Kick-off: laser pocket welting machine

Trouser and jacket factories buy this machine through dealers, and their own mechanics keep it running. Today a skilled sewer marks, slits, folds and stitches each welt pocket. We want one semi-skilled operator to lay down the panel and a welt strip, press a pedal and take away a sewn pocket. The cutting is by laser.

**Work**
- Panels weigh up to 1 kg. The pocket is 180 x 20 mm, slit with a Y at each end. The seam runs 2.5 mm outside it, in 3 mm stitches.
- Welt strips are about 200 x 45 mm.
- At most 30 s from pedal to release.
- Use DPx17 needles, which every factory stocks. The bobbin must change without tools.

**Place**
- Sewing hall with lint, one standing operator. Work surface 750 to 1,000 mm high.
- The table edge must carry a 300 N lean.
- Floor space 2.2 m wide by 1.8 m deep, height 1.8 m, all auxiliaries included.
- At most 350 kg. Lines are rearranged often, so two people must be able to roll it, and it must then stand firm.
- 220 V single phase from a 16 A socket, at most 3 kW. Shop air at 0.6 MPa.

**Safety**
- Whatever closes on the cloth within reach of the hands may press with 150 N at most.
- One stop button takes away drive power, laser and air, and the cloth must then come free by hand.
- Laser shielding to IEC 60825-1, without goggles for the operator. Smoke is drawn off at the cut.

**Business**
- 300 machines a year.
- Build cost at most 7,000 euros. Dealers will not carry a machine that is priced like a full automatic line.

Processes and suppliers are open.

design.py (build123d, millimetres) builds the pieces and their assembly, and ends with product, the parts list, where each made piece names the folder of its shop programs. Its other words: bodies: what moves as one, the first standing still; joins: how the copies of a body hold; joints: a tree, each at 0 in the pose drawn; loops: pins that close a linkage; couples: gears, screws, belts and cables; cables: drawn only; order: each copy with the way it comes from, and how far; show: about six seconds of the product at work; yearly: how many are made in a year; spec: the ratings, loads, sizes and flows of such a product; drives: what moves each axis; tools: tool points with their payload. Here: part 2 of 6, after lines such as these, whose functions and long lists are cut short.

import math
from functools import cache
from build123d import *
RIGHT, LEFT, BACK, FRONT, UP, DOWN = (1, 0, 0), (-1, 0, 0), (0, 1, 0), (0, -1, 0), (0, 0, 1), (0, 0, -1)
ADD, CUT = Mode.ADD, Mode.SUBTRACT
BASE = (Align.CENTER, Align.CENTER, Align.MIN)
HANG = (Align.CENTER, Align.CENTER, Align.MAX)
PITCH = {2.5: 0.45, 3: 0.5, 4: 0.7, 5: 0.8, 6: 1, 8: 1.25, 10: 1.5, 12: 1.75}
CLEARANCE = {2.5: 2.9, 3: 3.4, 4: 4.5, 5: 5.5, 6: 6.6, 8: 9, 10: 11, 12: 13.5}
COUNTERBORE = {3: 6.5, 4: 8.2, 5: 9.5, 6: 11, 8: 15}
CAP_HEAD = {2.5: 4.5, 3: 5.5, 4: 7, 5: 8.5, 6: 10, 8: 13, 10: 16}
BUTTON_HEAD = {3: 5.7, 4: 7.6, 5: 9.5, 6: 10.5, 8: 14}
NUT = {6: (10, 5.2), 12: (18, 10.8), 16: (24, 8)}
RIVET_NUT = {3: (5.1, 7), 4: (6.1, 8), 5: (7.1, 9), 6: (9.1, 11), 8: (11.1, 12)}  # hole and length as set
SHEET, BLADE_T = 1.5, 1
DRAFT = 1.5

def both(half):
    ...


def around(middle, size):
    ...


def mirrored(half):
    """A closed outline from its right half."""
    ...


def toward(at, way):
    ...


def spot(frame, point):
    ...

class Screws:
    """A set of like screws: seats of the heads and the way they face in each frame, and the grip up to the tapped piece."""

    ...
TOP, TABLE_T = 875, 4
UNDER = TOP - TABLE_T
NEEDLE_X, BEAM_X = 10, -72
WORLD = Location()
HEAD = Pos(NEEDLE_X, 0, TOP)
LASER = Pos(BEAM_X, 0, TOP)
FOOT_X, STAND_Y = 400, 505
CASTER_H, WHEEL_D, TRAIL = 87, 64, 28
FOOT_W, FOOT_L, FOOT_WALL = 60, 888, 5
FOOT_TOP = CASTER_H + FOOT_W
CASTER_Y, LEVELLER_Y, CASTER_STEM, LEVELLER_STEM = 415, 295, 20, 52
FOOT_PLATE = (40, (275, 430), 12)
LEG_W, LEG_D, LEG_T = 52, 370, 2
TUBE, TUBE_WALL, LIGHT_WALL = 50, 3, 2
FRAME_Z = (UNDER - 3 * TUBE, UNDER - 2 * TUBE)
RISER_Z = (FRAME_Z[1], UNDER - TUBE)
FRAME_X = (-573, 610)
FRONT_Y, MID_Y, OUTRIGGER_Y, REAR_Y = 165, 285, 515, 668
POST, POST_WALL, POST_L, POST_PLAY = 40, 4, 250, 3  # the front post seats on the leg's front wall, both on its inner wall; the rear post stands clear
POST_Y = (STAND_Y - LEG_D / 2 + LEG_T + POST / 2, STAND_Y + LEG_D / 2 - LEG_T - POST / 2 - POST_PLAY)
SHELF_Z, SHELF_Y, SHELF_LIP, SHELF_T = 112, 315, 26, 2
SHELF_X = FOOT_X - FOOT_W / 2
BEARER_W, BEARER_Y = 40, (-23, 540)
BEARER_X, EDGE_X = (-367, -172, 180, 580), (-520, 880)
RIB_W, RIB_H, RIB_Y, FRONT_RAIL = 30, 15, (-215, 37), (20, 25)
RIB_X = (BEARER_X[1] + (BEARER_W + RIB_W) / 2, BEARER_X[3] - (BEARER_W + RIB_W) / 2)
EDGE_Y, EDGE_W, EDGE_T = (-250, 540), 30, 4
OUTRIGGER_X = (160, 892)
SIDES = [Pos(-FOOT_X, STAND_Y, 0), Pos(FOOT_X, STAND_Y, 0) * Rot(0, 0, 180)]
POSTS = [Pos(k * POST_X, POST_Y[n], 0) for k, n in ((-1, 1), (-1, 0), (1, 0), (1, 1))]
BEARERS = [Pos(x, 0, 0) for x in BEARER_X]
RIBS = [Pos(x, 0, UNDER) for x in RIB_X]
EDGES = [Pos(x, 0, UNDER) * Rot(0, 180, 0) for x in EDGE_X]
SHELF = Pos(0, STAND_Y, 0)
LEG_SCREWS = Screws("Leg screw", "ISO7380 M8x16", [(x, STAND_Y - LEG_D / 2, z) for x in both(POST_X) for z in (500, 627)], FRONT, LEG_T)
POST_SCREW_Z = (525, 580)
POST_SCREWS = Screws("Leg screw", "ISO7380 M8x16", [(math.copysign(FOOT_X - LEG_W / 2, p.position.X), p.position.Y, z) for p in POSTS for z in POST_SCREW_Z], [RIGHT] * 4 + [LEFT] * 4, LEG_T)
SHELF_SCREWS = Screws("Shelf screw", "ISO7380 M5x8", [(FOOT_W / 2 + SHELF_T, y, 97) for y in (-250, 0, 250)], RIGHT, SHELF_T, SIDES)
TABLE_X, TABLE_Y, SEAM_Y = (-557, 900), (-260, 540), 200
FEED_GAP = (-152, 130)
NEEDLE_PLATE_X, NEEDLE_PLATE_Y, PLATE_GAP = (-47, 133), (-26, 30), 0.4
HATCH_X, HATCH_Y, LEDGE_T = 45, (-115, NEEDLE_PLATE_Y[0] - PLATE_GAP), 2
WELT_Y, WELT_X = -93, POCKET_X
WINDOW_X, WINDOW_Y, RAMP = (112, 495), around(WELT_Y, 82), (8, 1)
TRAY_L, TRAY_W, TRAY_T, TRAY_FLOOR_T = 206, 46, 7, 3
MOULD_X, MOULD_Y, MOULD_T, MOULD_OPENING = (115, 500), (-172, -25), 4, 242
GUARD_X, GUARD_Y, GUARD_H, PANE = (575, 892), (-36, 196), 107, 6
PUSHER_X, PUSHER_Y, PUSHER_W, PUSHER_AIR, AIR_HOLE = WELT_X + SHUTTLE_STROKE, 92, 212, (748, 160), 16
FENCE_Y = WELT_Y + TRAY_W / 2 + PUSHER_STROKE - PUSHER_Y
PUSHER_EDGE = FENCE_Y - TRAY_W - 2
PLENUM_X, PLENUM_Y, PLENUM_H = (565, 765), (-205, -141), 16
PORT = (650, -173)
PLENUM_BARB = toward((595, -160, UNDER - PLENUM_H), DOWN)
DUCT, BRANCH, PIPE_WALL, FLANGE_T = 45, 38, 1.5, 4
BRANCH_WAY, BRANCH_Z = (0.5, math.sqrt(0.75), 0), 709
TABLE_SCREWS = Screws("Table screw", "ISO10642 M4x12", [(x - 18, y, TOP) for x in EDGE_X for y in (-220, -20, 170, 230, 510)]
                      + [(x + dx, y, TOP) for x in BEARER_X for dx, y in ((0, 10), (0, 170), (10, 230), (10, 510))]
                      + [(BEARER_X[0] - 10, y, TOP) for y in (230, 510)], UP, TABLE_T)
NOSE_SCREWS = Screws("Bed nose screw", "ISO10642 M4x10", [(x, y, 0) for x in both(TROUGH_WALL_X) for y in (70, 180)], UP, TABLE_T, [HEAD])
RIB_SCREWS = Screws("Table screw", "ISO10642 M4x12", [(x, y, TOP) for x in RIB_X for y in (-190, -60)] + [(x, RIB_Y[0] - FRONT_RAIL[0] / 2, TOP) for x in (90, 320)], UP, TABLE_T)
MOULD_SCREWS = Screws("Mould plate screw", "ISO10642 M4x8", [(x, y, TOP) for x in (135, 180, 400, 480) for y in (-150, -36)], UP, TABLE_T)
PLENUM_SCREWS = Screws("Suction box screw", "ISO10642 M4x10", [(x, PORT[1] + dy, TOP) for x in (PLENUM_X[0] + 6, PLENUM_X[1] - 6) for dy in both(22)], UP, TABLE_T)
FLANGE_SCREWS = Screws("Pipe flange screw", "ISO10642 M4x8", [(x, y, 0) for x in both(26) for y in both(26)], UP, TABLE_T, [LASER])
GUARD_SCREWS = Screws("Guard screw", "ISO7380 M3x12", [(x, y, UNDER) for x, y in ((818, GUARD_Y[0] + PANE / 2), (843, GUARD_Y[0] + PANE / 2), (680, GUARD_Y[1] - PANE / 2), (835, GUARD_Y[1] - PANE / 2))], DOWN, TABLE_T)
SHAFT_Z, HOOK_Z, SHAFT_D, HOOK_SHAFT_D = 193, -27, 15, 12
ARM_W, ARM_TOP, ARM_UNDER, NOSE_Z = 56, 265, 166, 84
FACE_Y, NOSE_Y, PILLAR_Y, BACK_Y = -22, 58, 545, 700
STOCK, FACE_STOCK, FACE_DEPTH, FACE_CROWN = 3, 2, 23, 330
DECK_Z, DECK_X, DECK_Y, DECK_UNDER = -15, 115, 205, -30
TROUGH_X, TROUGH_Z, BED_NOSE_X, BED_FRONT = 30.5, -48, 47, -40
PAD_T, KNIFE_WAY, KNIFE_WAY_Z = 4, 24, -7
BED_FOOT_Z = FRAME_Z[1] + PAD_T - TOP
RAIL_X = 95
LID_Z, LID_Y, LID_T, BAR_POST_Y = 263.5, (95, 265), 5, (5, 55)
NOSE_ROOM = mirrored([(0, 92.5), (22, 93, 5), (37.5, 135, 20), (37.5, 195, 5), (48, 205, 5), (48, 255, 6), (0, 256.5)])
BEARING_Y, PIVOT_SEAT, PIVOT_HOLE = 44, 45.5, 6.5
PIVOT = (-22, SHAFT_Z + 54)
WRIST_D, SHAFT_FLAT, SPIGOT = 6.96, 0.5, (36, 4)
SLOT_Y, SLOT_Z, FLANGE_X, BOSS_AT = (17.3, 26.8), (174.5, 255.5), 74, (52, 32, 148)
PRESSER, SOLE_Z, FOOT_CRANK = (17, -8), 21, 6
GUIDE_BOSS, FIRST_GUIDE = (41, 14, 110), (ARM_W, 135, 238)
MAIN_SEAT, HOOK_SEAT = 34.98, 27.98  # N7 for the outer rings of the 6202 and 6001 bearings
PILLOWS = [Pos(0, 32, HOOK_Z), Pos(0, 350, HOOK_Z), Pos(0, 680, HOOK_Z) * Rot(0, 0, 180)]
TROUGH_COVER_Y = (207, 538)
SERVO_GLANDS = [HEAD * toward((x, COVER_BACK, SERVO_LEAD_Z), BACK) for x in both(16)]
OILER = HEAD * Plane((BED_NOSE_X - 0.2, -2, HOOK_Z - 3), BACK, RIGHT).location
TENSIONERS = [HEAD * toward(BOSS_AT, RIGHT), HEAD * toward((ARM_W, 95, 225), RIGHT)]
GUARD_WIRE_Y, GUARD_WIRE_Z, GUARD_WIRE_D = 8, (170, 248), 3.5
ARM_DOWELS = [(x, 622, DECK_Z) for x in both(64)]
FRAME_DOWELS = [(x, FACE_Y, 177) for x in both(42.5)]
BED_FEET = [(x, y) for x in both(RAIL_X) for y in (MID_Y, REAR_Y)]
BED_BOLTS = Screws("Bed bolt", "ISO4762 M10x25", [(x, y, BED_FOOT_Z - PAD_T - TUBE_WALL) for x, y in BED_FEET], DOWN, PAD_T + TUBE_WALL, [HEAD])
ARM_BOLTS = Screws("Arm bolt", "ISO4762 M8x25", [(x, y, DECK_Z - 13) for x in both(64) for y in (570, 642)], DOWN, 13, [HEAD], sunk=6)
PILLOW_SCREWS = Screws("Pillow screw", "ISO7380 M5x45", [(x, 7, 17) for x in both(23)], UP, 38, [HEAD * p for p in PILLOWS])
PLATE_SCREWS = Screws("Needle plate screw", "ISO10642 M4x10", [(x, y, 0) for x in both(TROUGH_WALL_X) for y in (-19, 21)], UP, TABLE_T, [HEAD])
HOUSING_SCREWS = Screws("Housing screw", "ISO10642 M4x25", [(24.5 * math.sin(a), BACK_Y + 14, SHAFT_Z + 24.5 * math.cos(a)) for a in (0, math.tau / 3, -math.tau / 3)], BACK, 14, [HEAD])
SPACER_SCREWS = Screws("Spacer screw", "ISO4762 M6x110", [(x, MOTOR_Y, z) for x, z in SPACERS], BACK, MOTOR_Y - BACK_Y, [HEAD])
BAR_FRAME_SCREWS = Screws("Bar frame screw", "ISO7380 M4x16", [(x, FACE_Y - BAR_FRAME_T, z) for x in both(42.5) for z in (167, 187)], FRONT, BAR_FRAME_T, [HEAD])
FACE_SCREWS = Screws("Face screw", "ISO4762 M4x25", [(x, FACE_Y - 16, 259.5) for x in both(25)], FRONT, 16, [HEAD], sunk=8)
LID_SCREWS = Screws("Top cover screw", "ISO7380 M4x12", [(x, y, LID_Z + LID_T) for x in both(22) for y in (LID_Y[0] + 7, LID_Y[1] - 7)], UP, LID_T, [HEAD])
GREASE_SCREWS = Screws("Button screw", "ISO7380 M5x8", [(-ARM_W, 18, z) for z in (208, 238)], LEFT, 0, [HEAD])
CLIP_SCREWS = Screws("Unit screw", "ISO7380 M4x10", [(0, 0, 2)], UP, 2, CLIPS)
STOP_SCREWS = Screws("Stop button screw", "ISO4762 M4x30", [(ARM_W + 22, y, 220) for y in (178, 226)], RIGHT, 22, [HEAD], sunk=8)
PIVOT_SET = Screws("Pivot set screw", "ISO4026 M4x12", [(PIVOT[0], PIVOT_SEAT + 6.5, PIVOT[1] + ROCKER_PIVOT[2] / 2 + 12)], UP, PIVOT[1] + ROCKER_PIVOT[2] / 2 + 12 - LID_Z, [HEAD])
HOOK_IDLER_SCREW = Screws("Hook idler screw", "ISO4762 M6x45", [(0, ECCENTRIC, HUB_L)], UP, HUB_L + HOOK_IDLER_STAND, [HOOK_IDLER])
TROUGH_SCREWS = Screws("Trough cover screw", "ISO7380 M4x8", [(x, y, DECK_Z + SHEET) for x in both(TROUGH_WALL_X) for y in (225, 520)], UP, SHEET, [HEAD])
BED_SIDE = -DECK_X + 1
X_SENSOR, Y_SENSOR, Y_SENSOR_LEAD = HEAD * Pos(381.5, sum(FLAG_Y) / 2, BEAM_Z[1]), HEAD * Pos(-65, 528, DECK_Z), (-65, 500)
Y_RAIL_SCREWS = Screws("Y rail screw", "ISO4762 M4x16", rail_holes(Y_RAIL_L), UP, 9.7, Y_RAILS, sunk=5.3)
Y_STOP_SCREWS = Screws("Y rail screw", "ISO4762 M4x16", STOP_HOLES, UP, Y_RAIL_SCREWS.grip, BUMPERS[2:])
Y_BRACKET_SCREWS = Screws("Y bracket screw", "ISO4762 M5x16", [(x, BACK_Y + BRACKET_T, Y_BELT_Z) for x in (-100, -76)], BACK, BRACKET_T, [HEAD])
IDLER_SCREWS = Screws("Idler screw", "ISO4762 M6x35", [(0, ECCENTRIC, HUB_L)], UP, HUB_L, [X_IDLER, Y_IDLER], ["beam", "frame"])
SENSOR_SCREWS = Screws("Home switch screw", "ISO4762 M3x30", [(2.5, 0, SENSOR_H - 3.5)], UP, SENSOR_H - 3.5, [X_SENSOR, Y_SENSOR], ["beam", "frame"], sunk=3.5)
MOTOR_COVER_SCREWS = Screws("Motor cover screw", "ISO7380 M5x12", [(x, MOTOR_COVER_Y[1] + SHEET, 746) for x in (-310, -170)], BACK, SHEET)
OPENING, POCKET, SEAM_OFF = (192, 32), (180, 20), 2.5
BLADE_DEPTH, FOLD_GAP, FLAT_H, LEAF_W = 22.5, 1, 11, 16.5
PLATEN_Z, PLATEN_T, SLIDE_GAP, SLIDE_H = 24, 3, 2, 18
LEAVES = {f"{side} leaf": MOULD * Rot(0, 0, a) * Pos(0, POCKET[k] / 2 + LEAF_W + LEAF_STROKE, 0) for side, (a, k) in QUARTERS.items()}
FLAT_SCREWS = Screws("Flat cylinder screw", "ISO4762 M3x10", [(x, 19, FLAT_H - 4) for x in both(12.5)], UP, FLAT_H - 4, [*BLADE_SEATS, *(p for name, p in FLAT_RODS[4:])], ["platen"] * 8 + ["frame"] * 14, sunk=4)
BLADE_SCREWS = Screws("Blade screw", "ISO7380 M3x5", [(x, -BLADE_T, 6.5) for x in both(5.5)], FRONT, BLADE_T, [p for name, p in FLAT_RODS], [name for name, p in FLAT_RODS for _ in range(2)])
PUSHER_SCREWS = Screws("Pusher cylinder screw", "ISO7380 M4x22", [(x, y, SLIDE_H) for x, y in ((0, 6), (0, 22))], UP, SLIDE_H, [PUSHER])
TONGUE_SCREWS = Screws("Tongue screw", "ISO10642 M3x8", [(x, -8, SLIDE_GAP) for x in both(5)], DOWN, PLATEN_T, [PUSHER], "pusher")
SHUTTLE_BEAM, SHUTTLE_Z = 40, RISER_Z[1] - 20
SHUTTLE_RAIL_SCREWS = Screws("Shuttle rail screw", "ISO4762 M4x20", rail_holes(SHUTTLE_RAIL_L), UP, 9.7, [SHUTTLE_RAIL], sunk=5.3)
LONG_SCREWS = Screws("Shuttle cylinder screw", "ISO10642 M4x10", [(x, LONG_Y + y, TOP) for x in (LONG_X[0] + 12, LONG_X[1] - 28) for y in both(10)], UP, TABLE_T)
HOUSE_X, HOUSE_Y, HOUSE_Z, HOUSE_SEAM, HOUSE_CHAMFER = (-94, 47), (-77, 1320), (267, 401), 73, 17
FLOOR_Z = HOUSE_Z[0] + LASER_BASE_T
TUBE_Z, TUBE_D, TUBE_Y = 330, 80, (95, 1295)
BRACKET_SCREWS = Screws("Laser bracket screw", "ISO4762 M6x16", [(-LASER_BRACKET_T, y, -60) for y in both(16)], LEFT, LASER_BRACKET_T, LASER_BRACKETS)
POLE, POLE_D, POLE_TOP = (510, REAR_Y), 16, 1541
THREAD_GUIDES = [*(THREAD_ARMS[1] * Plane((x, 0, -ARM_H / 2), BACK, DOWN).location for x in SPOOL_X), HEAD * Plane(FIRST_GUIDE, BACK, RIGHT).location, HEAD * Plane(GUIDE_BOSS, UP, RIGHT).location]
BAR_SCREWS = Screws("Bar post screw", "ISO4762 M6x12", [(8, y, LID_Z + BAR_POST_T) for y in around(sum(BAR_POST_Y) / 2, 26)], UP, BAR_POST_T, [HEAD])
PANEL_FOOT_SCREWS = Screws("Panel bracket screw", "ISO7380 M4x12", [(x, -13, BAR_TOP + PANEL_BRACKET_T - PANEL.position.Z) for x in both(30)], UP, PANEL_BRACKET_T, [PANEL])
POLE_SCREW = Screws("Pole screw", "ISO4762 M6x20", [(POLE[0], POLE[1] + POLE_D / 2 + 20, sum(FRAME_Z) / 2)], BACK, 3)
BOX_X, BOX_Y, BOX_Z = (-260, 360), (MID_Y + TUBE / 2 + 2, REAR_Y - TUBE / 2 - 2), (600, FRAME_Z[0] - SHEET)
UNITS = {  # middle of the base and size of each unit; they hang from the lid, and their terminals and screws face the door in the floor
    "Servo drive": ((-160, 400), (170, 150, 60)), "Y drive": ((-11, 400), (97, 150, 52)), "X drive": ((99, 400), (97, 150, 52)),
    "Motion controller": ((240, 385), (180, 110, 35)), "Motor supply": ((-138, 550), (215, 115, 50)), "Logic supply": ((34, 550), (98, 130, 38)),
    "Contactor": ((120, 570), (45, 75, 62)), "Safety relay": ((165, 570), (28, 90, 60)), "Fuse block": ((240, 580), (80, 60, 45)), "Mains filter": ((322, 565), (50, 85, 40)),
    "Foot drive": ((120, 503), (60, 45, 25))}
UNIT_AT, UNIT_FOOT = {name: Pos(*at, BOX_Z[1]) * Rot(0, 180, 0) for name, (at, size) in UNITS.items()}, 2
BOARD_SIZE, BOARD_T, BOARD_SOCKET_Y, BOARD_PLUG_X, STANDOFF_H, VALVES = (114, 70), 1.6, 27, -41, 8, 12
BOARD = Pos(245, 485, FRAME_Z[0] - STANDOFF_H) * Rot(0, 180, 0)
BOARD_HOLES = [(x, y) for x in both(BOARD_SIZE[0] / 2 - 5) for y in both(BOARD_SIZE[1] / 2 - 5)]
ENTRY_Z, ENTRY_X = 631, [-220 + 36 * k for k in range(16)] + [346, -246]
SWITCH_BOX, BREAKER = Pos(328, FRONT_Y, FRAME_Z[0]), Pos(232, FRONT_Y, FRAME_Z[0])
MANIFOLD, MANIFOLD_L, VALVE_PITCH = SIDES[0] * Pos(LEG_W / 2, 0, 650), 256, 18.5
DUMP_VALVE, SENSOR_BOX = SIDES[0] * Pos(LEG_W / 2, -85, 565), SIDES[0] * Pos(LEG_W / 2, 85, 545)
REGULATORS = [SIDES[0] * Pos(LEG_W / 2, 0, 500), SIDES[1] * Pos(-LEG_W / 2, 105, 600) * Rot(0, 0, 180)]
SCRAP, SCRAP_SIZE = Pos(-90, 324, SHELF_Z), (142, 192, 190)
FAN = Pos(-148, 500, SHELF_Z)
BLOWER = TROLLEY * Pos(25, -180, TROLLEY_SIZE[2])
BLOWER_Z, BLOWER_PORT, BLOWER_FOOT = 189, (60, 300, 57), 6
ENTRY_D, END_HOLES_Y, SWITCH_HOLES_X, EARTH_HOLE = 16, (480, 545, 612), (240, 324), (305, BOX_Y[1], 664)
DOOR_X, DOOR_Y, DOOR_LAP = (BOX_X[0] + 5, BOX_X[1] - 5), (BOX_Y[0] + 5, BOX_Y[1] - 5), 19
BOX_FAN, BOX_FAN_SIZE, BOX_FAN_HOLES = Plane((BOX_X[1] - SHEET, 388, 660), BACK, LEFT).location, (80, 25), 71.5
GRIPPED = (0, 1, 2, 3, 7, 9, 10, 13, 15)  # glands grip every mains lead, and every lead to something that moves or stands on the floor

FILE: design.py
ENTRIES = [toward((x, BOX_Y[1], ENTRY_Z), BACK) for x in ENTRY_X]
GLAND_NUT = Pos(0, 0, -SHEET - NUT[16][1])
GLANDS = [*(ENTRIES[k] for k in GRIPPED), *(toward((x, BOX_Y[0], ENTRY_Z), FRONT) for x in SWITCH_HOLES_X), *SERVO_GLANDS]
GROMMETS = [*(p for k, p in enumerate(ENTRIES) if k not in GRIPPED), toward(EARTH_HOLE, BACK), *(toward((BOX_X[0], y, ENTRY_Z), LEFT) for y in END_HOLES_Y)]
TAG_T, TAG_END, WASHER_T = 1, (14, 0, 2.2), 0.6
# A toothed washer under each earth tag bites through the coat: control box, stand, bed, laser base, shelf, box lid, box door, laser base inside, front cover and tube cover
EARTHS = [Plane(*seat).location * Pos(0, 0, WASHER_T) for seat in (
    ((230, BOX_Y[1] - SHEET, 690), RIGHT, FRONT), ((EARTH_HOLE[0], REAR_Y + TUBE / 2, sum(FRAME_Z) / 2), DOWN, BACK), (spot(HEAD, (85, BACK_Y, -22)), RIGHT, BACK), (spot(LASER, (-50, 700, HOUSE_Z[0])), BACK, DOWN),
    ((270, 790, SHELF_Z), RIGHT, UP), ((200, 626, BOX_Z[1]), RIGHT, DOWN), ((180, 590, BOX_Z[0]), RIGHT, UP), (spot(LASER, (-60, 110, FLOOR_Z)), FRONT, UP),
    *((spot(LASER, (HOUSE_X[0] + SHEET, y, TUBE_Z)), DOWN, RIGHT) for y in (58, 88)))]
PEDAL = Pos(552, -195, 0) * Rot(0, 0, -8)


def unit_holes(size):
    return [(k * (size[0] / 2 - 7), -k * (size[1] / 2 - 7), UNIT_FOOT) for k in (1, -1)]


BOX_SCREWS = Screws("Control box screw", "ISO7380 M6x16", [(x, y, BOX_Z[1] - SHEET) for x in (-200, 300) for y in (MID_Y, REAR_Y)], DOWN, 2 * SHEET)
DOOR_SCREWS = Screws("Box door screw", "ISO7380 M4x10", [(x, y, BOX_Z[0] - SHEET) for x in (DOOR_X[0] + 20, sum(DOOR_X) / 2, DOOR_X[1] - 20) for y in (DOOR_Y[0] + 9, DOOR_Y[1] - 9)], DOWN, SHEET)
EARTH_SCREWS = Screws("Earth screw", "ISO7380 M5x8", [(0, 0, TAG_T)], UP, TAG_T + WASHER_T, EARTHS)
UNIT_SCREWS = Screws("Unit screw", "ISO7380 M4x10", [spot(UNIT_AT[name], p) for name, (at, size) in UNITS.items() for p in unit_holes(size)], DOWN, UNIT_FOOT)
BOX_FAN_SCREWS = Screws("Unit screw", "ISO7380 M4x10", [(x, y, -SHEET) for x in both(BOX_FAN_HOLES / 2) for y in both(BOX_FAN_HOLES / 2)], DOWN, SHEET, [BOX_FAN])
BOARD_SCREWS = Screws("Board screw", "ISO7380 M3x6", [(x, y, BOARD_T) for x, y in BOARD_HOLES], UP, BOARD_T, [BOARD])
SWITCH_SCREWS = Screws("Switch box screw", "ISO4762 M4x55", [(x, 12, -44) for x in both(30)], DOWN, 44, [SWITCH_BOX, BREAKER], sunk=8)
MANIFOLD_SCREWS = Screws("Manifold screw", "ISO4762 M4x30", [(20, y, 0) for y in both(MANIFOLD_L / 2 - 8)], RIGHT, 20, [MANIFOLD])
LEG_UNIT_SCREWS = Screws("Regulator screw", "ISO7380 M4x12", [(3, y, 0) for y in both(38)], RIGHT, 3, [DUMP_VALVE, SENSOR_BOX])
REGULATOR_SCREWS = Screws("Regulator screw", "ISO7380 M4x12", [(3, y, 40) for y in both(27)], RIGHT, 3, REGULATORS[:1])
DRYER_SCREWS = Screws("Air assist screw", "ISO7380 M4x12", [(3, y, 40) for y in both(27)], RIGHT, 3, REGULATORS[1:])
LID_FIX = Screws("Scrap lid screw", "ISO7380 M3x8", [(x, k * (SCRAP_SIZE[1] / 2 + SHEET), 180) for k in (1, -1) for x in both(42)], [BACK] * 2 + [FRONT] * 2, SHEET, [SCRAP])
CUP_SET = Screws("Scrap cup screw", "ISO4026 M5x5", [(BEAM_X, -DUCT / 2 - 5, 615)], FRONT, -0.5)
FAN_SCREWS = Screws("Fan screw", "ISO7380 M5x10", [(x, 80, -SHELF_T) for x in (-170, 40)], DOWN, SHELF_T, [FAN])
BLOWER_SCREWS = Screws("Blower screw", "ISO4762 M6x12", [(x, y, BLOWER_FOOT) for x in both(112) for y in (110, 250)], UP, BLOWER_FOOT, [BLOWER])

# Where a wall is thinner than the screw is thick, the screw goes into a flush rivet nut: each set with the piece behind each of its screws.
RIVETED = [
    (LEG_SCREWS, [f"Post-{k}" for k in (2, 2, 3, 3)]), (POST_SCREWS, [f"Post-{k}" for k in (1, 1, 2, 2, 3, 3, 4, 4)]),
    (TABLE_SCREWS, [None] * 10 + [f"Bearer-{k}" for k in (1, 2, 3, 4) for _ in range(4)] + ["Bearer-1"] * 2),
    (BOX_SCREWS, ["Middle tube-1", "Rear tube-1"] * 2), (EARTH_SCREWS, ["Control box-1", "Rear tube-1", None, None, "Shelf-1", "Box lid-1", "Box door-1", None, "Front cover-1", "Tube cover-1"]),
    *((screws, [host] * len(screws.places)) for screws, host in (
        (SWITCH_SCREWS, "Front tube-1"), (MOTOR_COVER_SCREWS, "Rear tube-1"), (POLE_SCREW, "Rear tube-1"), (SHUTTLE_RAIL_SCREWS, "Shuttle beam-1"), (MANIFOLD_SCREWS, "Leg-1"), (REGULATOR_SCREWS, "Leg-1"),
        (DRYER_SCREWS, "Leg side-2"), (PANEL_FOOT_SCREWS, "Marker bar-1"), (DOOR_SCREWS, "Control box-1"), (UNIT_SCREWS, "Box lid-1"), (LEG_UNIT_SCREWS, "Leg-1"), (LID_FIX, "Scrap box-1")))]
RIVET_NUTS = {d: [(p * Pos(0, 0, -screws.grip), host) for screws, hosts in RIVETED if screws.d == d for p, host in zip(screws.places, hosts) if host] for d in RIVET_NUT}


# ================================================================ features
def flat(axis, at):
    return {"X": Plane.YZ.offset(at), "Y": Plane.XZ.offset(-at), "Z": Plane.XY.offset(at)}[axis]


def outline(plane, corners):
    """A sketch from corners (u, v) or (u, v, radius)."""
    with BuildSketch(plane) as sketch:
        Polygon(*(c[:2] for c in corners), align=None)
        for corner in corners:
            if len(corner) > 2 and corner[2]:
                fillet(sketch.vertices().sort_by_distance((*corner[:2], 0))[0], corner[2])
    return sketch.sketch


def rectangle(u, v, r=0):
    return [(u[0], v[0], r), (u[1], v[0], r), (u[1], v[1], r), (u[0], v[1], r)]


def prism(axis, corners, span, mode=ADD):
    extrude(outline(flat(axis, span[0]), corners), span[1] - span[0], dir={"X": RIGHT, "Y": BACK, "Z": UP}[axis], mode=mode)


def block(x, y, z, mode=ADD, r=0):
    prism("Z", rectangle(x, y, r), z, mode)


def rod(d, at, way, length, mode=ADD):
    with Locations(toward(at, way)):
        Cylinder(d / 2, length, align=BASE, mode=mode)


def bore(d, at, way, length):
    rod(d, at, way, length, CUT)


def drilled(d, at, way, depth):
    """A blind hole that ends in the drill's point."""
    turned([(0, -1), (d / 2, -1), (d / 2, depth), (0, depth + 0.3 * d)], at, way, CUT)


def turned(profile, at=(0, 0, 0), way=UP, mode=ADD):
    """A profile of (radius, height) revolved about a line."""
    revolve(toward(at, way) * outline(Plane.XZ, profile), Axis(at, way), mode=mode)


def hexagon(across, at, way, length, mode=ADD):
    with BuildSketch(Plane(at, z_dir=way)) as sketch:
        RegularPolygon(across / 2, 6, major_radius=False)
    extrude(sketch.sketch, length, mode=mode)


def lobes(axis, circles, span, mode=ADD):
    """Circles (u, v, radius), anticlockwise, and the web between their tangents; one with a negative radius presses in from outside."""
    runs = list(zip(circles, [*circles[1:], circles[0]]))
    normals = [math.atan2(b[1] - a[1], b[0] - a[0]) - math.acos((a[2] - b[2]) / math.dist(a[:2], b[:2])) for a, b in runs]
    rim = lambda c, angle: (c[0] + c[2] * math.cos(angle), c[1] + c[2] * math.sin(angle))
    with BuildSketch(flat(axis, span[0])) as sketch:
        with BuildLine():
            for k, (a, b) in enumerate(runs):
                wrap = (normals[k] - normals[k - 1]) % math.copysign(math.tau, a[2])
                ThreePointArc(rim(a, normals[k - 1]), rim(a, normals[k - 1] + wrap / 2), rim(a, normals[k]))
                Line(rim(a, normals[k]), rim(b, normals[k]))
        make_face()
    extrude(sketch.sketch, span[1] - span[0], dir={"X": RIGHT, "Y": BACK, "Z": UP}[axis], mode=mode)


def beside(path, t):
    """The open path moved by t to its left."""
    ways = [(Vector(b) - Vector(a)).normalized() for a, b in zip(path, path[1:])]
    lefts = [Vector(-w.Y, w.X) for w in ways]
    shifts = [lefts[0], *((a + b) / (1 + a.dot(b)) for a, b in zip(lefts, lefts[1:])), lefts[-1]]
    return [(p[0] + s.X * t, p[1] + s.Y * t) for p, s in zip(path, shifts)], [a.cross(b).Z for a, b in zip(ways, ways[1:])]


def folded(axis, path, t, span, r=None):
    """A strip of sheet to the left of a path, bent at its corners with the inside radius r."""
    r = r or t
    other, turns = beside(path, t)
    near = [0, *(r + t if k > 0 else r for k in turns), 0]
    far = [0, *(r if k > 0 else r + t for k in turns), 0]
    prism(axis, [(*p, k) for p, k in zip(path, near)] + [(*p, k) for p, k in zip(other, far)][::-1], span)


def box_tube(axis, u, v, span, wall):
    prism(axis, rectangle(u, v, wall + 1), span)
    prism(axis, rectangle((u[0] + wall, u[1] - wall), (v[0] + wall, v[1] - wall), 1), span, CUT)


def pipe(d, wall, at, way, length):
    rod(d, at, way, length)
    bore(d - 2 * wall, at, way, length)


def drafted(axis, corners, parting, depths, mode=ADD):
    """An outline drawn from the parting to each of the depths, with draft."""
    for depth in depths:
        face = outline(flat(axis, parting), corners).face()
        facing = face.normal_at().dot(Vector({"X": RIGHT, "Y": BACK, "Z": UP}[axis])) * depth > 0
        extrude(face if facing else -face, abs(depth), taper=DRAFT, mode=mode)


def clear(screws, frame=None):
    """Clearance holes for a set of screws, with their counterbores or countersinks."""
    d, hole = screws.d, CLEARANCE[screws.d]
    with Locations(*screws.seen_from(frame)):
        Cylinder(hole / 2, screws.grip, align=HANG, mode=CUT)
        if screws.kind == "ISO10642":
            Cone(hole / 2, 1.12 * d, 1.12 * d - hole / 2, align=HANG, mode=CUT)
        if screws.sunk:
            Cylinder(COUNTERBORE[d] / 2, screws.sunk, align=BASE, mode=CUT)


def tapped(d, places, depth, through=False):
    """Tapped holes under the places: right through, or blind with the tap drill's point."""
    core, floor = (d - PITCH[d]) / 2, depth + 2 * PITCH[d]
    end = [(0, -depth)] if through else [(core, -depth), (core, -floor), (0, -floor - 0.6 * core)]
    with BuildPart() as tap_and_drill:
        turned([(0, 1), (d / 2, 1), (d / 2, -depth), *end])
    with Locations(*places):
        add(tap_and_drill.part, mode=CUT)


def tap(screws, frame=None, through=None):
    depth = through or math.ceil(screws.length - screws.grip + 2 * PITCH[screws.d])
    tapped(screws.d, [p * Pos(0, 0, -screws.grip) for p in screws.seen_from(frame)], depth, bool(through))


def nut_holes(screws, frame=None, wall=5):
    """Holes for the rivet nuts of a set of screws."""
    with Locations(*(p * Pos(0, 0, -screws.grip) for p in screws.seen_from(frame))):
        Cylinder(RIVET_NUT[screws.d][0] / 2, wall, align=HANG, mode=CUT)


def hose(points, ways, inside, wall=3.5, rib=7, cuff=28, pinch=0.15):
    """A corrugated hose with a straight cuff at each end; its thin skin and ribs are one wall"""
    start, end = Vector(points[0]) + Vector(ways[0]) * cuff, Vector(points[-1]) - Vector(ways[1]) * cuff
    run = Edge.make_spline([start, *map(Vector, points[1:-1]), end], [Vector(w) for w in ways], scale=False)
    count = 2 * round(run.length / rib / 2)
    stations = [(Vector(points[0]), Vector(ways[0])), *((run @ (k / count), run % (k / count)) for k in range(count + 1)), (Vector(points[-1]), Vector(ways[1]))]
    side, planes = Plane(points[0], z_dir=ways[0]).x_dir, []
    for at, way in stations:
        side = (side - way * side.dot(way)).normalized()
        planes.append(Plane(at, side, way))
    crests = [inside / 2 + wall - (0 if k % 2 or k in (0, count + 2) else 1.6) for k in range(len(planes))]
    outer = Solid.make_loft([Wire.make_circle(r, p) for r, p in zip(crests, planes)], ruled=True)
    inner = Solid.make_loft([Wire.make_circle(inside / 2 - pinch, p) for p in (planes[0], *planes[1:-1:2], planes[-1])], ruled=True)
    walls = [sorted(s.faces(), key=lambda f: f.geom_type == GeomType.PLANE)[:-2] for s in (outer, inner)]
    rims = [Face(Wire.make_circle(inside / 2 + wall, p), [Wire.make_circle(inside / 2 - pinch, p)]) for p in (planes[0], planes[-1])]
    add(Solid(Shell([*walls[0], *walls[1], *rims])))


# ================================================================ standard parts
@cache
def make_screw(kind, d, length):
    with BuildPart() as part:
        shank = [(0, -length), (0.39 * d, -length), (d / 2, 0.11 * d - length)]
        head = {"ISO4762": lambda: [(d / 2, 0), (CAP_HEAD[d] / 2, 0), (CAP_HEAD[d] / 2, 0.9 * d), (CAP_HEAD[d] * 0.45, d), (0, d)],
                "ISO7380": lambda: [(d / 2, 0), (BUTTON_HEAD[d] / 2, 0), (BUTTON_HEAD[d] / 2, 0.1 * d), (BUTTON_HEAD[d] * 0.4, 0.35 * d), (0.42 * d, 0.55 * d), (0, 0.55 * d)],
                "ISO10642": lambda: [(d / 2, -0.62 * d), (1.12 * d, 0), (0, 0)],
                "ISO4026": lambda: [(d / 2, 0), (0, 0)]}[kind]()
        turned(shank + head)
        hexagon({"ISO4762": 0.8, "ISO4026": 0.5}.get(kind, 0.62) * d, (0, 0, head[-1][1]), DOWN, 0.4 * d, CUT)
    return part.part


@cache
def make_nut(d):
    with BuildPart() as part:
        hexagon(NUT[d][0], (0, 0, 0), UP, NUT[d][1])
        bore(d, (0, 0, 0), UP, NUT[d][1])
    return part.part


@cache
def make_rivet_nut(d):  # threaded over its whole length and without its bulge
    outside, length = RIVET_NUT[d]
    with BuildPart() as part:
        pipe(outside, (outside - d) / 2, (0, 0, 0), DOWN, length)
    return part.part


@cache
def make_studding(d, length):
    with BuildPart() as part:
        turned([(0, 0), (d / 2, 0), (d / 2, 0.1 * d - length), (0.4 * d, -length), (0, -length)])
    return part.part


@cache
def make_ring(inside, outside, length):
    with BuildPart() as part:
        pipe(outside, (outside - inside) / 2, (0, 0, 0), UP, length)
    return part.part


@cache
def make_dowel(d, length):
    with BuildPart() as part:
        Cylinder(d / 2, length, align=BASE)
        chamfer(part.edges().filter_by(GeomType.CIRCLE), d / 10)
    return part.part


# ================================================================ stand
@cache
def make_foot():
    with BuildPart() as part:
        box_tube("Y", both(FOOT_W / 2), (CASTER_H, FOOT_TOP), both(FOOT_L / 2), FOOT_WALL)
        for y in (*both(CASTER_Y), *both(LEVELLER_Y)):
            bore(CLEARANCE[12], (0, y, CASTER_H), UP, FOOT_WALL)
        tap(SHELF_SCREWS, through=FOOT_WALL + 1)
        bore(11, (0, 0, FOOT_TOP), DOWN, FOOT_WALL)  # vents the leg
    return part.part


@cache
def make_foot_plate():
    (width, span, t), seat = FOOT_PLATE, CASTER_H + FOOT_WALL
    with BuildPart() as part:
        block(both(width / 2), span, (seat, seat + t))
        tapped(12, [Pos(0, y, seat + t) for y in (CASTER_Y, LEVELLER_Y)], t + 1, True)
    return part.part


@cache
def make_foot_cap():
    with BuildPart() as part:
        block(both(FOOT_W / 2 + 2), both(FOOT_W / 2 + 2), (0, 6), r=4)
        chamfer(part.edges().group_by(Axis.Z)[-1], 1)
        box_tube("Z", both(FOOT_W / 2 - FOOT_WALL), both(FOOT_W / 2 - FOOT_WALL), (-14, 0), 2)
    return part.part


@cache
def make_caster():
    axle = WHEEL_D / 2 - CASTER_H
    with BuildPart() as part:
        turned([(0, CASTER_STEM), (6, CASTER_STEM), (6, 0), (12, 0), (12, -5), (24, -6), (24, -17), (0, -17)])
        for y in ((-19, -16), (16, 19)):
            prism("Y", [(-15, -12), (20, -12), (TRAIL + 12, axle + 6, 8), (TRAIL + 4, axle - 12, 8), (TRAIL - 16, axle - 4, 8), (-15, -26, 10)], y)
        rod(8, (TRAIL, -21, axle), BACK, 42)
        prism("Y", [(14, -11), (48, -13), (72, -26), (74, -44), (68, -44), (66, -30), (46, -19), (14, -17)], both(15))  # brake pedal
    return part.part


@cache
def make_caster_hub():
    with BuildPart() as part:
        turned([(4, -15), (9, -15), (9, -6), (14, -6), (14, -13), (21, -13), (21, 13), (14, 13), (14, 6), (9, 6), (9, 15), (4, 15)], (TRAIL, 0, WHEEL_D / 2 - CASTER_H), BACK)
    return part.part


@cache
def make_caster_tyre():
    with BuildPart() as part:
        turned([(21, -13), (WHEEL_D / 2, -13, 5), (WHEEL_D / 2, 13, 5), (21, 13)], (TRAIL, 0, WHEEL_D / 2 - CASTER_H), BACK)
    return part.part


@cache
def make_leveller():
    with BuildPart() as part:
        turned([(0, LEVELLER_STEM), (6, LEVELLER_STEM), (6, -26), (12, -26), (33, -42), (33, -46), (0, -46)])
        hexagon(17, (0, 0, -26), UP, 8)
    return part.part


@cache
def make_leveller_pad():
    with BuildPart() as part:
        turned([(0, -46), (35, -46), (36, -55, 2), (0, -55)])
    return part.part


@cache
def make_leg():
    x, y = LEG_W / 2, LEG_D / 2
    with BuildPart() as part:
        folded("Z", [(-x, -y), (x, -y), (x, y), (-x, y)], LEG_T, (FOOT_TOP, FRAME_Z[0]))
        for side in SIDES:
            clear(LEG_SCREWS, side)
        for at in both((POST_Y[1] - POST_Y[0]) / 2):
            for z in POST_SCREW_Z:
                prism("X", rectangle(around(at, CLEARANCE[8] + 2 * POST_PLAY), around(z, CLEARANCE[8]), 4), (x - LEG_T, x), CUT)
        for screws in (MANIFOLD_SCREWS, REGULATOR_SCREWS, LEG_UNIT_SCREWS):
            nut_holes(screws, SIDES[0])
    return part.part


@cache
def make_leg_side():
    with BuildPart() as part:
        block((-LEG_W / 2, LEG_T - LEG_W / 2), both(LEG_D / 2 - LEG_T), (FOOT_TOP, FRAME_Z[0]))
        nut_holes(DRYER_SCREWS, SIDES[1])
    return part.part


@cache
def make_post():
    with BuildPart() as part:
        box_tube("Z", both(POST / 2), both(POST / 2), (FRAME_Z[0] - POST_L, FRAME_Z[0]), POST_WALL)
        nut_holes(LEG_SCREWS, POSTS[1])
        for post in POSTS[1:3]:
            nut_holes(POST_SCREWS, post)
    return part.part


def make_shelf():
    low, inset = SHELF_Z - SHELF_LIP, 2 * SHELF_T + 2
    with BuildPart() as part:
        folded("X", [(SHELF_Y, low), (SHELF_Y, SHELF_Z), (-SHELF_Y, SHELF_Z), (-SHELF_Y, low)], SHELF_T, both(SHELF_X - inset))
        folded("Y", [(SHELF_X, low), (SHELF_X, SHELF_Z), (-SHELF_X, SHELF_Z), (-SHELF_X, low)], SHELF_T, both(SHELF_Y - inset))
        clear(SHELF_SCREWS, SHELF)
        clear(FAN_SCREWS, SHELF)
        nut_holes(EARTH_SCREWS, SHELF)
    return part.part


def frame_tube(y, span):
    box_tube("X", around(y, TUBE), FRAME_Z, span, TUBE_WALL)


def bed_seats(y):
    clear(BED_BOLTS, WORLD)
    for x in both(RAIL_X):
        bore(20, (NEEDLE_X + x, y, FRAME_Z[0]), UP, TUBE_WALL)
    nut_holes(BOX_SCREWS, WORLD)


def make_front_tube():
    with BuildPart() as part:
        frame_tube(FRONT_Y, FRAME_X)
        nut_holes(SWITCH_SCREWS, WORLD)
    return part.part


def make_middle_tube():
    with BuildPart() as part:
        frame_tube(MID_Y, both(FOOT_X - TUBE / 2))
        bed_seats(MID_Y)
    return part.part


def make_rear_tube():
    with BuildPart() as part:
        frame_tube(REAR_Y, FRAME_X)
        bed_seats(REAR_Y)
        bore(POLE_D + 0.5, (*POLE, FRAME_Z[0]), UP, TUBE)
        for screws in (POLE_SCREW, MOTOR_COVER_SCREWS, EARTH_SCREWS):
            nut_holes(screws, WORLD)
    return part.part


@cache
def make_side_tube():
    with BuildPart() as part:
        box_tube("Y", both(TUBE / 2), FRAME_Z, (FRONT_Y + TUBE / 2, REAR_Y - TUBE / 2), TUBE_WALL)
        bore(9, (0, STAND_Y, FRAME_Z[0]), UP, TUBE_WALL)  # vent
    return part.part


@cache
def make_riser():
    with BuildPart() as part:
        box_tube("Z", both(BEARER_W / 2), both(TUBE / 2), (0, TUBE), LIGHT_WALL)
        bore(7, (0, TUBE / 2, TUBE / 2), FRONT, LIGHT_WALL)  # vent
    return part.part


def make_left_outrigger():
    with BuildPart() as part:
        box_tube("X", around(OUTRIGGER_Y, TUBE), RISER_Z, (EDGE_X[0] - 20, FEED_GAP[0]), LIGHT_WALL)
    return part.part


def make_right_outrigger():
    with BuildPart() as part:
        box_tube("X", around(OUTRIGGER_Y, TUBE), RISER_Z, OUTRIGGER_X, TUBE_WALL)
    return part.part


def make_shuttle_beam():
    with BuildPart() as part:
        box_tube("X", (BEARER_Y[0], BEARER_Y[0] + SHUTTLE_BEAM), around(SHUTTLE_Z, SHUTTLE_BEAM), OUTRIGGER_X, TUBE_WALL)
        nut_holes(SHUTTLE_RAIL_SCREWS, WORLD)
    return part.part


@cache
def make_bearer():
    with BuildPart() as part:
        box_tube("Y", both(BEARER_W / 2), (RISER_Z[1], UNDER), BEARER_Y, LIGHT_WALL)
        nut_holes(TABLE_SCREWS, BEARERS[0])
    return part.part


@cache
def make_edge_angle():
    with BuildPart() as part:
        prism("Y", [(0, 0), (EDGE_W, 0), (EDGE_W, EDGE_T), (EDGE_T, EDGE_T), (EDGE_T, TUBE), (0, TUBE)], EDGE_Y)
        tap(TABLE_SCREWS, EDGES[0], 5)
    return part.part


@cache
def make_table_rib():  # low enough for the shuttle to pass under it
    with BuildPart() as part:
        block(both(RIB_W / 2), RIB_Y, (-RIB_H, 0))
        tap(RIB_SCREWS, RIBS[0], RIB_H + 1)
    return part.part


def make_table_rail():
    with BuildPart() as part:
        block((RIB_X[0] - RIB_W / 2, RIB_X[1] + RIB_W / 2), (RIB_Y[0] - FRONT_RAIL[0], RIB_Y[0]), (UNDER - FRONT_RAIL[1], UNDER))
        tap(RIB_SCREWS, WORLD)
    return part.part


# ================================================================ table and welt station
def table_blank():
    with BuildPart() as part:
        prism("Z", [(TABLE_X[0], TABLE_Y[0], 12), (TABLE_X[1], TABLE_Y[0], 12), (TABLE_X[1], SEAM_Y), (TABLE_X[0], SEAM_Y)], (UNDER, TOP))
        block(WINDOW_X, WINDOW_Y, (UNDER, TOP), CUT, 4)
        block(around(PUSHER_X, TRAY_L + 2), around(WELT_Y, TRAY_W + 2), (UNDER, TOP), CUT, 4)
        block((NEEDLE_X + NEEDLE_PLATE_X[0] - PLATE_GAP, NEEDLE_X + NEEDLE_PLATE_X[1] + PLATE_GAP), (HATCH_Y[1], NEEDLE_PLATE_Y[1] + PLATE_GAP), (UNDER, TOP), CUT, 1)
        block(around(NEEDLE_X, 2 * (HATCH_X + PLATE_GAP)), (HATCH_Y[0] - PLATE_GAP, 0), (UNDER, TOP), CUT, 3)
        bore(14, (BEAM_X, 0, UNDER), UP, TABLE_T)
        bore(AIR_HOLE, (*PUSHER_AIR, UNDER), UP, TABLE_T)
        for screws in (TABLE_SCREWS, RIB_SCREWS, MOULD_SCREWS, NOSE_SCREWS, PLENUM_SCREWS, FLANGE_SCREWS, LONG_SCREWS, GUARD_SCREWS):
            clear(screws, WORLD)
        tap(PUSHER_SCREWS, WORLD)
    return part.part


RAMP_X = (WINDOW_X[0] + 4, WINDOW_X[1] - 4)


def make_table_plate():
    with BuildPart() as part:
        add(table_blank())
        prism("X", [(WINDOW_Y[1], TOP - RAMP[1]), (WINDOW_Y[1] + RAMP[0], TOP), (WINDOW_Y[1], TOP)], RAMP_X, CUT)  # leads the welt up out of the window
    return part.part


def make_bobbin_hatch():  # lies flush on the bed's nose and on the ledge, and lifts out by its finger hole
    with BuildPart() as part:
        block(both(HATCH_X), HATCH_Y, (-TABLE_T, 0), r=3)
        bore(18, (0, HATCH_Y[0] + 24, 0), DOWN, TABLE_T)
    return part.part


def make_hatch_ledge():
    with BuildPart() as part:
        block(both(HATCH_X + 10), (HATCH_Y[0] - 10, HATCH_Y[0] + 8), (-TABLE_T - LEDGE_T, -TABLE_T), r=2)
    return part.part


def make_mould_plate():  # closes the ends of the table's window and carries the leaves' cylinders
    with BuildPart() as part:
        block(MOULD_X, MOULD_Y, (UNDER - MOULD_T, UNDER), r=5)
        block(around(WELT_X, MOULD_OPENING), WINDOW_Y, (UNDER - MOULD_T, UNDER), CUT, 2)
        tap(MOULD_SCREWS, WORLD)
        tap(FLAT_SCREWS, WORLD)
    return part.part


def folding_leaf(width, frame):
    """A leg on its cylinders' rod plates, with a lip that lies flush with the table."""
    top = -MOULD_T - TABLE_T
    folded("X", [(-LEAF_W, top), (0, top), (0, 10)], BLADE_T, both(width / 2), 1.5)
    clear(BLADE_SCREWS, frame)


@cache
def make_long_leaf():
    with BuildPart() as part:
        folding_leaf(MOULD_OPENING - 6, LEAVES["rear leaf"])
    return part.part


@cache
def make_end_leaf():
    with BuildPart() as part:
        folding_leaf(POCKET[1] - 1, LEAVES["left leaf"])
    return part.part


def make_table_wing():
    with BuildPart() as part:
        folded("X", [(SEAM_Y + 0.5, UNDER), (TABLE_Y[1], UNDER), (TABLE_Y[1], TOP + 18)], TABLE_T, (TABLE_X[0], BEARER_X[0] - 0.25), 5)
        clear(TABLE_SCREWS, WORLD)
    return part.part


def make_left_rear_plate():
    with BuildPart() as part:
        block((BEARER_X[0] + 0.25, FEED_GAP[0]), (SEAM_Y + 0.5, TABLE_Y[1]), (UNDER, TOP), r=2)
        clear(TABLE_SCREWS, WORLD)
    return part.part


def make_right_rear_plate():
    with BuildPart() as part:
        block((FEED_GAP[1], TABLE_X[1]), (SEAM_Y + 0.5, TABLE_Y[1]), (UNDER, TOP), r=2)
        clear(TABLE_SCREWS, WORLD)
    return part.part


GUARD_Z = (TOP, TOP + GUARD_H - PANE)


def make_guard_front():
    with BuildPart() as part:
        block(GUARD_X, (GUARD_Y[0], GUARD_Y[0] + PANE), GUARD_Z)
        block(around(PUSHER_X, PUSHER_W + 4), (GUARD_Y[0], GUARD_Y[0] + PANE), (TOP, TOP + 7), CUT)
        tap(GUARD_SCREWS, WORLD)
    return part.part


def make_guard_back():
    with BuildPart() as part:
        block(GUARD_X, (GUARD_Y[1] - PANE, GUARD_Y[1]), GUARD_Z)
        tap(GUARD_SCREWS, WORLD)
    return part.part


@cache
def make_guard_side():
    with BuildPart() as part:
        block((0, PANE), (GUARD_Y[0] + PANE, GUARD_Y[1] - PANE), GUARD_Z)
    return part.part


def make_guard_top():
    with BuildPart() as part:
        block(GUARD_X, GUARD_Y, (GUARD_Z[1], TOP + GUARD_H))
    return part.part


def make_pusher_blade():  # run out, it covers the loading hole while the tray is away
    with BuildPart() as part:
        prism("Z", mirrored([(PUSHER_W / 2, PUSHER_EDGE, 3), (PUSHER_W / 2, FENCE_Y + 20, 10), (22, -40, 10), (22, -2, 3)]), (SLIDE_GAP, SLIDE_GAP + PLATEN_T))
        clear(TONGUE_SCREWS)
    return part.part


def make_pusher_wiper():  # squares the welt strip to the tray's rear edge
    with BuildPart() as part:
        block(both(PUSHER_W / 2), (FENCE_Y, FENCE_Y + 12), (0, SLIDE_GAP), r=3)
    return part.part


def make_suction_box():  # passes the blower's vacuum on to the welt tray
    with BuildPart() as part:
        block(PLENUM_X, PLENUM_Y, (UNDER - PLENUM_H, UNDER), r=4)
        block((PLENUM_X[0] + 12, PLENUM_X[1] - 12), (PLENUM_Y[0] + 5, PLENUM_Y[1] - 5), (UNDER - 10, UNDER), CUT, 8)
        bore(DUCT + 0.1, (*PORT, UNDER - PLENUM_H), UP, PLENUM_H)
        tap(PLENUM_SCREWS, WORLD)
        tapped(10, [PLENUM_BARB], 7, True)
    return part.part


@cache
def make_hose_barb():  # screwed in by hand with thread sealant
    with BuildPart() as part:
        hexagon(14, (0, 0, 0), UP, 5)
        turned([(0, -4), (5, -4), (5, 0), (4.2, 0), (4.2, 14), (4.8, 14), (4, 22), (0, 22)])
        bore(6.5, (0, 0, -4), UP, 26)
    return part.part


def make_suction_port():
    with BuildPart() as part:
        pipe(DUCT, PIPE_WALL, (*PORT, UNDER - 10), DOWN, 78)
    return part.part


def make_pipe_flange():
    with BuildPart() as part:
        block(both(33), both(33), (-TABLE_T - FLANGE_T, -TABLE_T), r=5)
        bore(DUCT - 4, (0, 0, -TABLE_T), DOWN, FLANGE_T)
        tap(FLANGE_SCREWS)
    return part.part


def make_drop_pipe():
    with BuildPart() as part:
        pipe(DUCT, PIPE_WALL, (0, 0, 598), UP, UNDER - FLANGE_T - 598)
        bore(BRANCH, (0, 0, BRANCH_Z), BRANCH_WAY, DUCT)
    return part.part


def make_pipe_branch():
    with BuildPart() as part:
        pipe(BRANCH, PIPE_WALL, (0, 0, 0), UP, 52)
    return part.part


def make_scrap_cup():
    with BuildPart() as part:
        turned([(0, 548), (26, 548), (27, 549), (27, 588), (28, 589), (28, 630), (27, 631), (23.2, 631), (22.7, 630.5), (22.7, 598), (21, 598), (21, 556), (0, 556)])
        tap(CUP_SET, Pos(BEAM_X, 0, 0), 8)
    return part.part


# ================================================================ sewing head
def arm_skin():
    """The outside of the arm as cast, with stock on the front, back and foot."""
    lean = math.tan(math.radians(DRAFT))
    with BuildPart() as part:
        side = [(-70, NOSE_Z), (NOSE_Y, NOSE_Z, 16), (NOSE_Y, ARM_UNDER, 15), (PILLAR_Y, ARM_UNDER, 40), (PILLAR_Y, -60), (BACK_Y + 4.5, -60), (BACK_Y + 4.5, ARM_TOP, 18), (-70, ARM_TOP)]
        drafted("X", side, 0, both(ARM_W))
        rims = part.edges().group_by(Axis.X)
        fillet([e for e in (*rims[0], *rims[-1]) if e.center().Y > -60 and e.center().Z > -50], 12)
        drafted("X", rectangle((PILLAR_Y - 4, BACK_Y + 3), (-40, 9), 8), 0, both(FLANGE_X))
        for k in (1, -1):
            prism("Y", [(k * 22, NOSE_Z - 10.8), (k * 46, 138, 120), (k * (ARM_W + 1), 189.7), (k * 70, 189.7), (k * 70, NOSE_Z - 10.8)], (-80, 110), CUT)
        turned([(0, 0), (11, 0), (12, 14), (0, 14)], BOSS_AT, LEFT)  # seat of the tensioner
        turned([(0, 0), (6, 0), (7, 12), (0, 12)], GUIDE_BOSS, LEFT)  # seat of the thread guide
        prism("Z", mirrored([(0, FACE_Y - STOCK - 80 * lean), (80, FACE_Y - STOCK), (80, -90)]), (0, 300), CUT)
        prism("Y", mirrored([(0, DECK_Z - STOCK - 80 * lean), (80, DECK_Z - STOCK), (80, -90)]), (500, 750), CUT)
    return part.part

def arm_cores():
    """The rooms in the nose and in the arm and pillar, with their prints."""
    with BuildPart() as nose:
        drafted("X", rectangle((-75, BEARING_Y + 1), (60, 290)), 0, both(60))
        prism("Y", NOSE_ROOM, (-90, 60), Mode.INTERSECT)
        drafted("X", rectangle(SLOT_Y, SLOT_Z, 3), 36, [30])  # slot of the take-up lever
    with BuildPart() as main:
        drafted("X", [(64, ARM_UNDER + 9, 12), (PILLAR_Y + 9, ARM_UNDER + 9, 49), (PILLAR_Y + 9, -65, 12), (BACK_Y - 11, -65, 12), (BACK_Y - 11, 256, 12), (64, 256, 12)], 0, both(47))
        rims = main.edges().group_by(Axis.X)
        fillet([*rims[0], *rims[-1]], 8)
        drafted("X", rectangle((LID_Y[0] + 15, LID_Y[1] - 15), (230, 305), 6), 0, both(24))
    return nose.part, main.part


def arm_casting():
    with BuildPart() as part:
        add(arm_skin())
        for core in arm_cores():
            add(core, mode=CUT)
    return part.part


def make_arm():
    with BuildPart() as part:
        add(arm_casting())
        block(both(90), (-40, FACE_Y), (0, 300), CUT)
        block(both(90), (BACK_Y, BACK_Y + 20), (-30, 300), CUT)
        block(both(90), (500, 750), (-40, DECK_Z), CUT)
        for front, rear in (LID_Y, BAR_POST_Y):
            block(both(90), (front - 1, rear + 1), (LID_Z, 280), CUT)
        bore(MAIN_SEAT, (0, 40, SHAFT_Z), BACK, BEARING_Y + 11 - 40)
        bore(29, (0, 40, SHAFT_Z), BACK, 30)
        bore(SPIGOT[0] + 0.03, (0, BACK_Y, SHAFT_Z), FRONT, 14)
        bore(16, (PIVOT[0], PIVOT_SEAT, PIVOT[1]), FRONT, 5)
        drilled(PIVOT_HOLE, (PIVOT[0], PIVOT_SEAT, PIVOT[1]), BACK, 14)
        bore(11, (0, 0, 80), UP, 16)
        bore(9, (*PRESSER, 80), UP, 16)
        bore(7, (-ARM_W, -12, 225), RIGHT, 14)  # lead of the foot's actuator
        tapped(6, [HEAD.inverse() * t for t in (*TENSIONERS, *THREAD_GUIDES[2:])], 16, True)
        for z in GUARD_WIRE_Z:
            bore(GUARD_WIRE_D + 0.1, (ARM_W, GUARD_WIRE_Y, z), LEFT, 21)
        for at in ARM_DOWELS:
            drilled(8.02, at, UP, 13)
        for at in FRAME_DOWELS:
            drilled(3.99, at, BACK, 10)
        for screws in (ARM_BOLTS, BAR_FRAME_SCREWS, FACE_SCREWS):
            tap(screws, HEAD)
        for screws, wall in ((HOUSING_SCREWS, 15), (SPACER_SCREWS, 16), (LID_SCREWS, 12), (STOP_SCREWS, 12), (BRACKET_SCREWS, 12), (BAR_SCREWS, 9), (PIVOT_SET, 15), (HOOK_IDLER_SCREW, 13), (GREASE_SCREWS, 12), (CLIP_SCREWS, 12)):
            tap(screws, HEAD, wall)
    return part.part


def bed_core():
    """The trough for the hook shaft, with prints above it and at both ends."""
    with BuildPart() as part:
        drafted("Z", rectangle(both(BED_NOSE_X), (BED_FRONT - 25, BACK_Y + 26)), DECK_Z + STOCK, both(40))
        prism("Y", mirrored([(TROUGH_X, TROUGH_Z + STOCK), (TROUGH_X + 1, DECK_Z + STOCK), (TROUGH_X + 0.4, 10)]), (-80, 740), Mode.INTERSECT)
    return part.part


def bed_skin():
    """A ribbed deck on the walls of the trough, with stock on top, at the back and under the feet."""
    parting, back = DECK_Z + STOCK, BACK_Y + STOCK + 1.5
    with BuildPart() as part:
        drafted("Z", rectangle(both(BED_NOSE_X), (BED_FRONT, back), 5), parting, [-50])
        drafted("Z", rectangle(both(BED_NOSE_X), (BED_FRONT, SEAM_Y), 5), parting, [-TABLE_T + STOCK - parting])
        drafted("Z", rectangle(both(DECK_X), (DECK_Y, back), 10), parting, [DECK_UNDER - parting])
        for x in both(RAIL_X):
            drafted("Z", rectangle(around(x, 16), (DECK_Y + 10, BACK_Y - 10), 5), parting, [-66])
        for y in (MID_Y, 476, REAR_Y - 8):
            drafted("Z", rectangle(both(RAIL_X), around(y, 13)), parting, [-62])
        for x, y in BED_FEET:
            turned([(0, parting), (18.5, parting), (16, BED_FOOT_Z - STOCK), (0, BED_FOOT_Z - STOCK)], (x, y, 0))
    return part.part


def make_bed():
    with BuildPart() as part:
        add(bed_skin())
        add(bed_core(), mode=CUT)
        block(both(130), (-60, SEAM_Y + 1), (-TABLE_T, 10), CUT)
        block(both(130), (SEAM_Y + 1, 730), (DECK_Z, 10), CUT)
        block(both(TROUGH_X), (-60, 730), (TROUGH_Z, 0), CUT)
        block(both(130), (BACK_Y, 730), (-70, 0), CUT)
        block(both(130), (0, 730), (BED_FOOT_Z - 10, BED_FOOT_Z), CUT)
        block((TROUGH_X, 60), both(KNIFE_WAY / 2), (KNIFE_WAY_Z, 0), CUT)  # way for the trimmer's knife
        block((-130, BED_SIDE), (0, 730), (-70, 0), CUT)
        for x, y, z in ARM_DOWELS:
            bore(7.98, (x, y, z), DOWN, 20)
        bore(9, (*Y_SENSOR_LEAD, DECK_Z), DOWN, 20)  # lead of the home switch
        tapped(8, [HEAD.inverse() * OILER], 18, True)
        clear(ARM_BOLTS, HEAD)
        for screws in (BED_BOLTS, Y_RAIL_SCREWS, Y_STOP_SCREWS, PLATE_SCREWS, NOSE_SCREWS, Y_BRACKET_SCREWS, IDLER_SCREWS, TROUGH_SCREWS, EARTH_SCREWS):
            tap(screws, HEAD)
        for screws, wall in ((PILLOW_SCREWS, 16), (SENSOR_SCREWS, 17)):
            tap(screws, HEAD, wall)
    return part.part


def make_trough_cover():
    with BuildPart() as part:
        block(both(BED_NOSE_X), TROUGH_COVER_Y, (DECK_Z, DECK_Z + SHEET), r=3)
        block(both(TROUGH_X), around(PILLOWS[1].position.Y + 7, 15), (DECK_Z, DECK_Z + SHEET), CUT)
        clear(TROUGH_SCREWS)
    return part.part


@cache
def make_bed_pad():  # a steel packer, shimmed so that the needle plate lies flush with the table
    with BuildPart() as part:
        pipe(36, 12.5, (0, 0, 0), DOWN, PAD_T)
    return part.part


def crowned(corners, depths, wall, r):
    """An outline drawn forward from the face cover's rim to its crown."""
    with BuildPart() as part:
        drafted("Y", corners, FACE_Y + FACE_STOCK, depths)
        rod(2 * (FACE_CROWN - wall), (0, FACE_Y - FACE_DEPTH + FACE_CROWN, 300), DOWN, 300, Mode.INTERSECT)
        fillet(part.faces().sort_by(Axis.Y)[0].edges(), r)
    return part.part
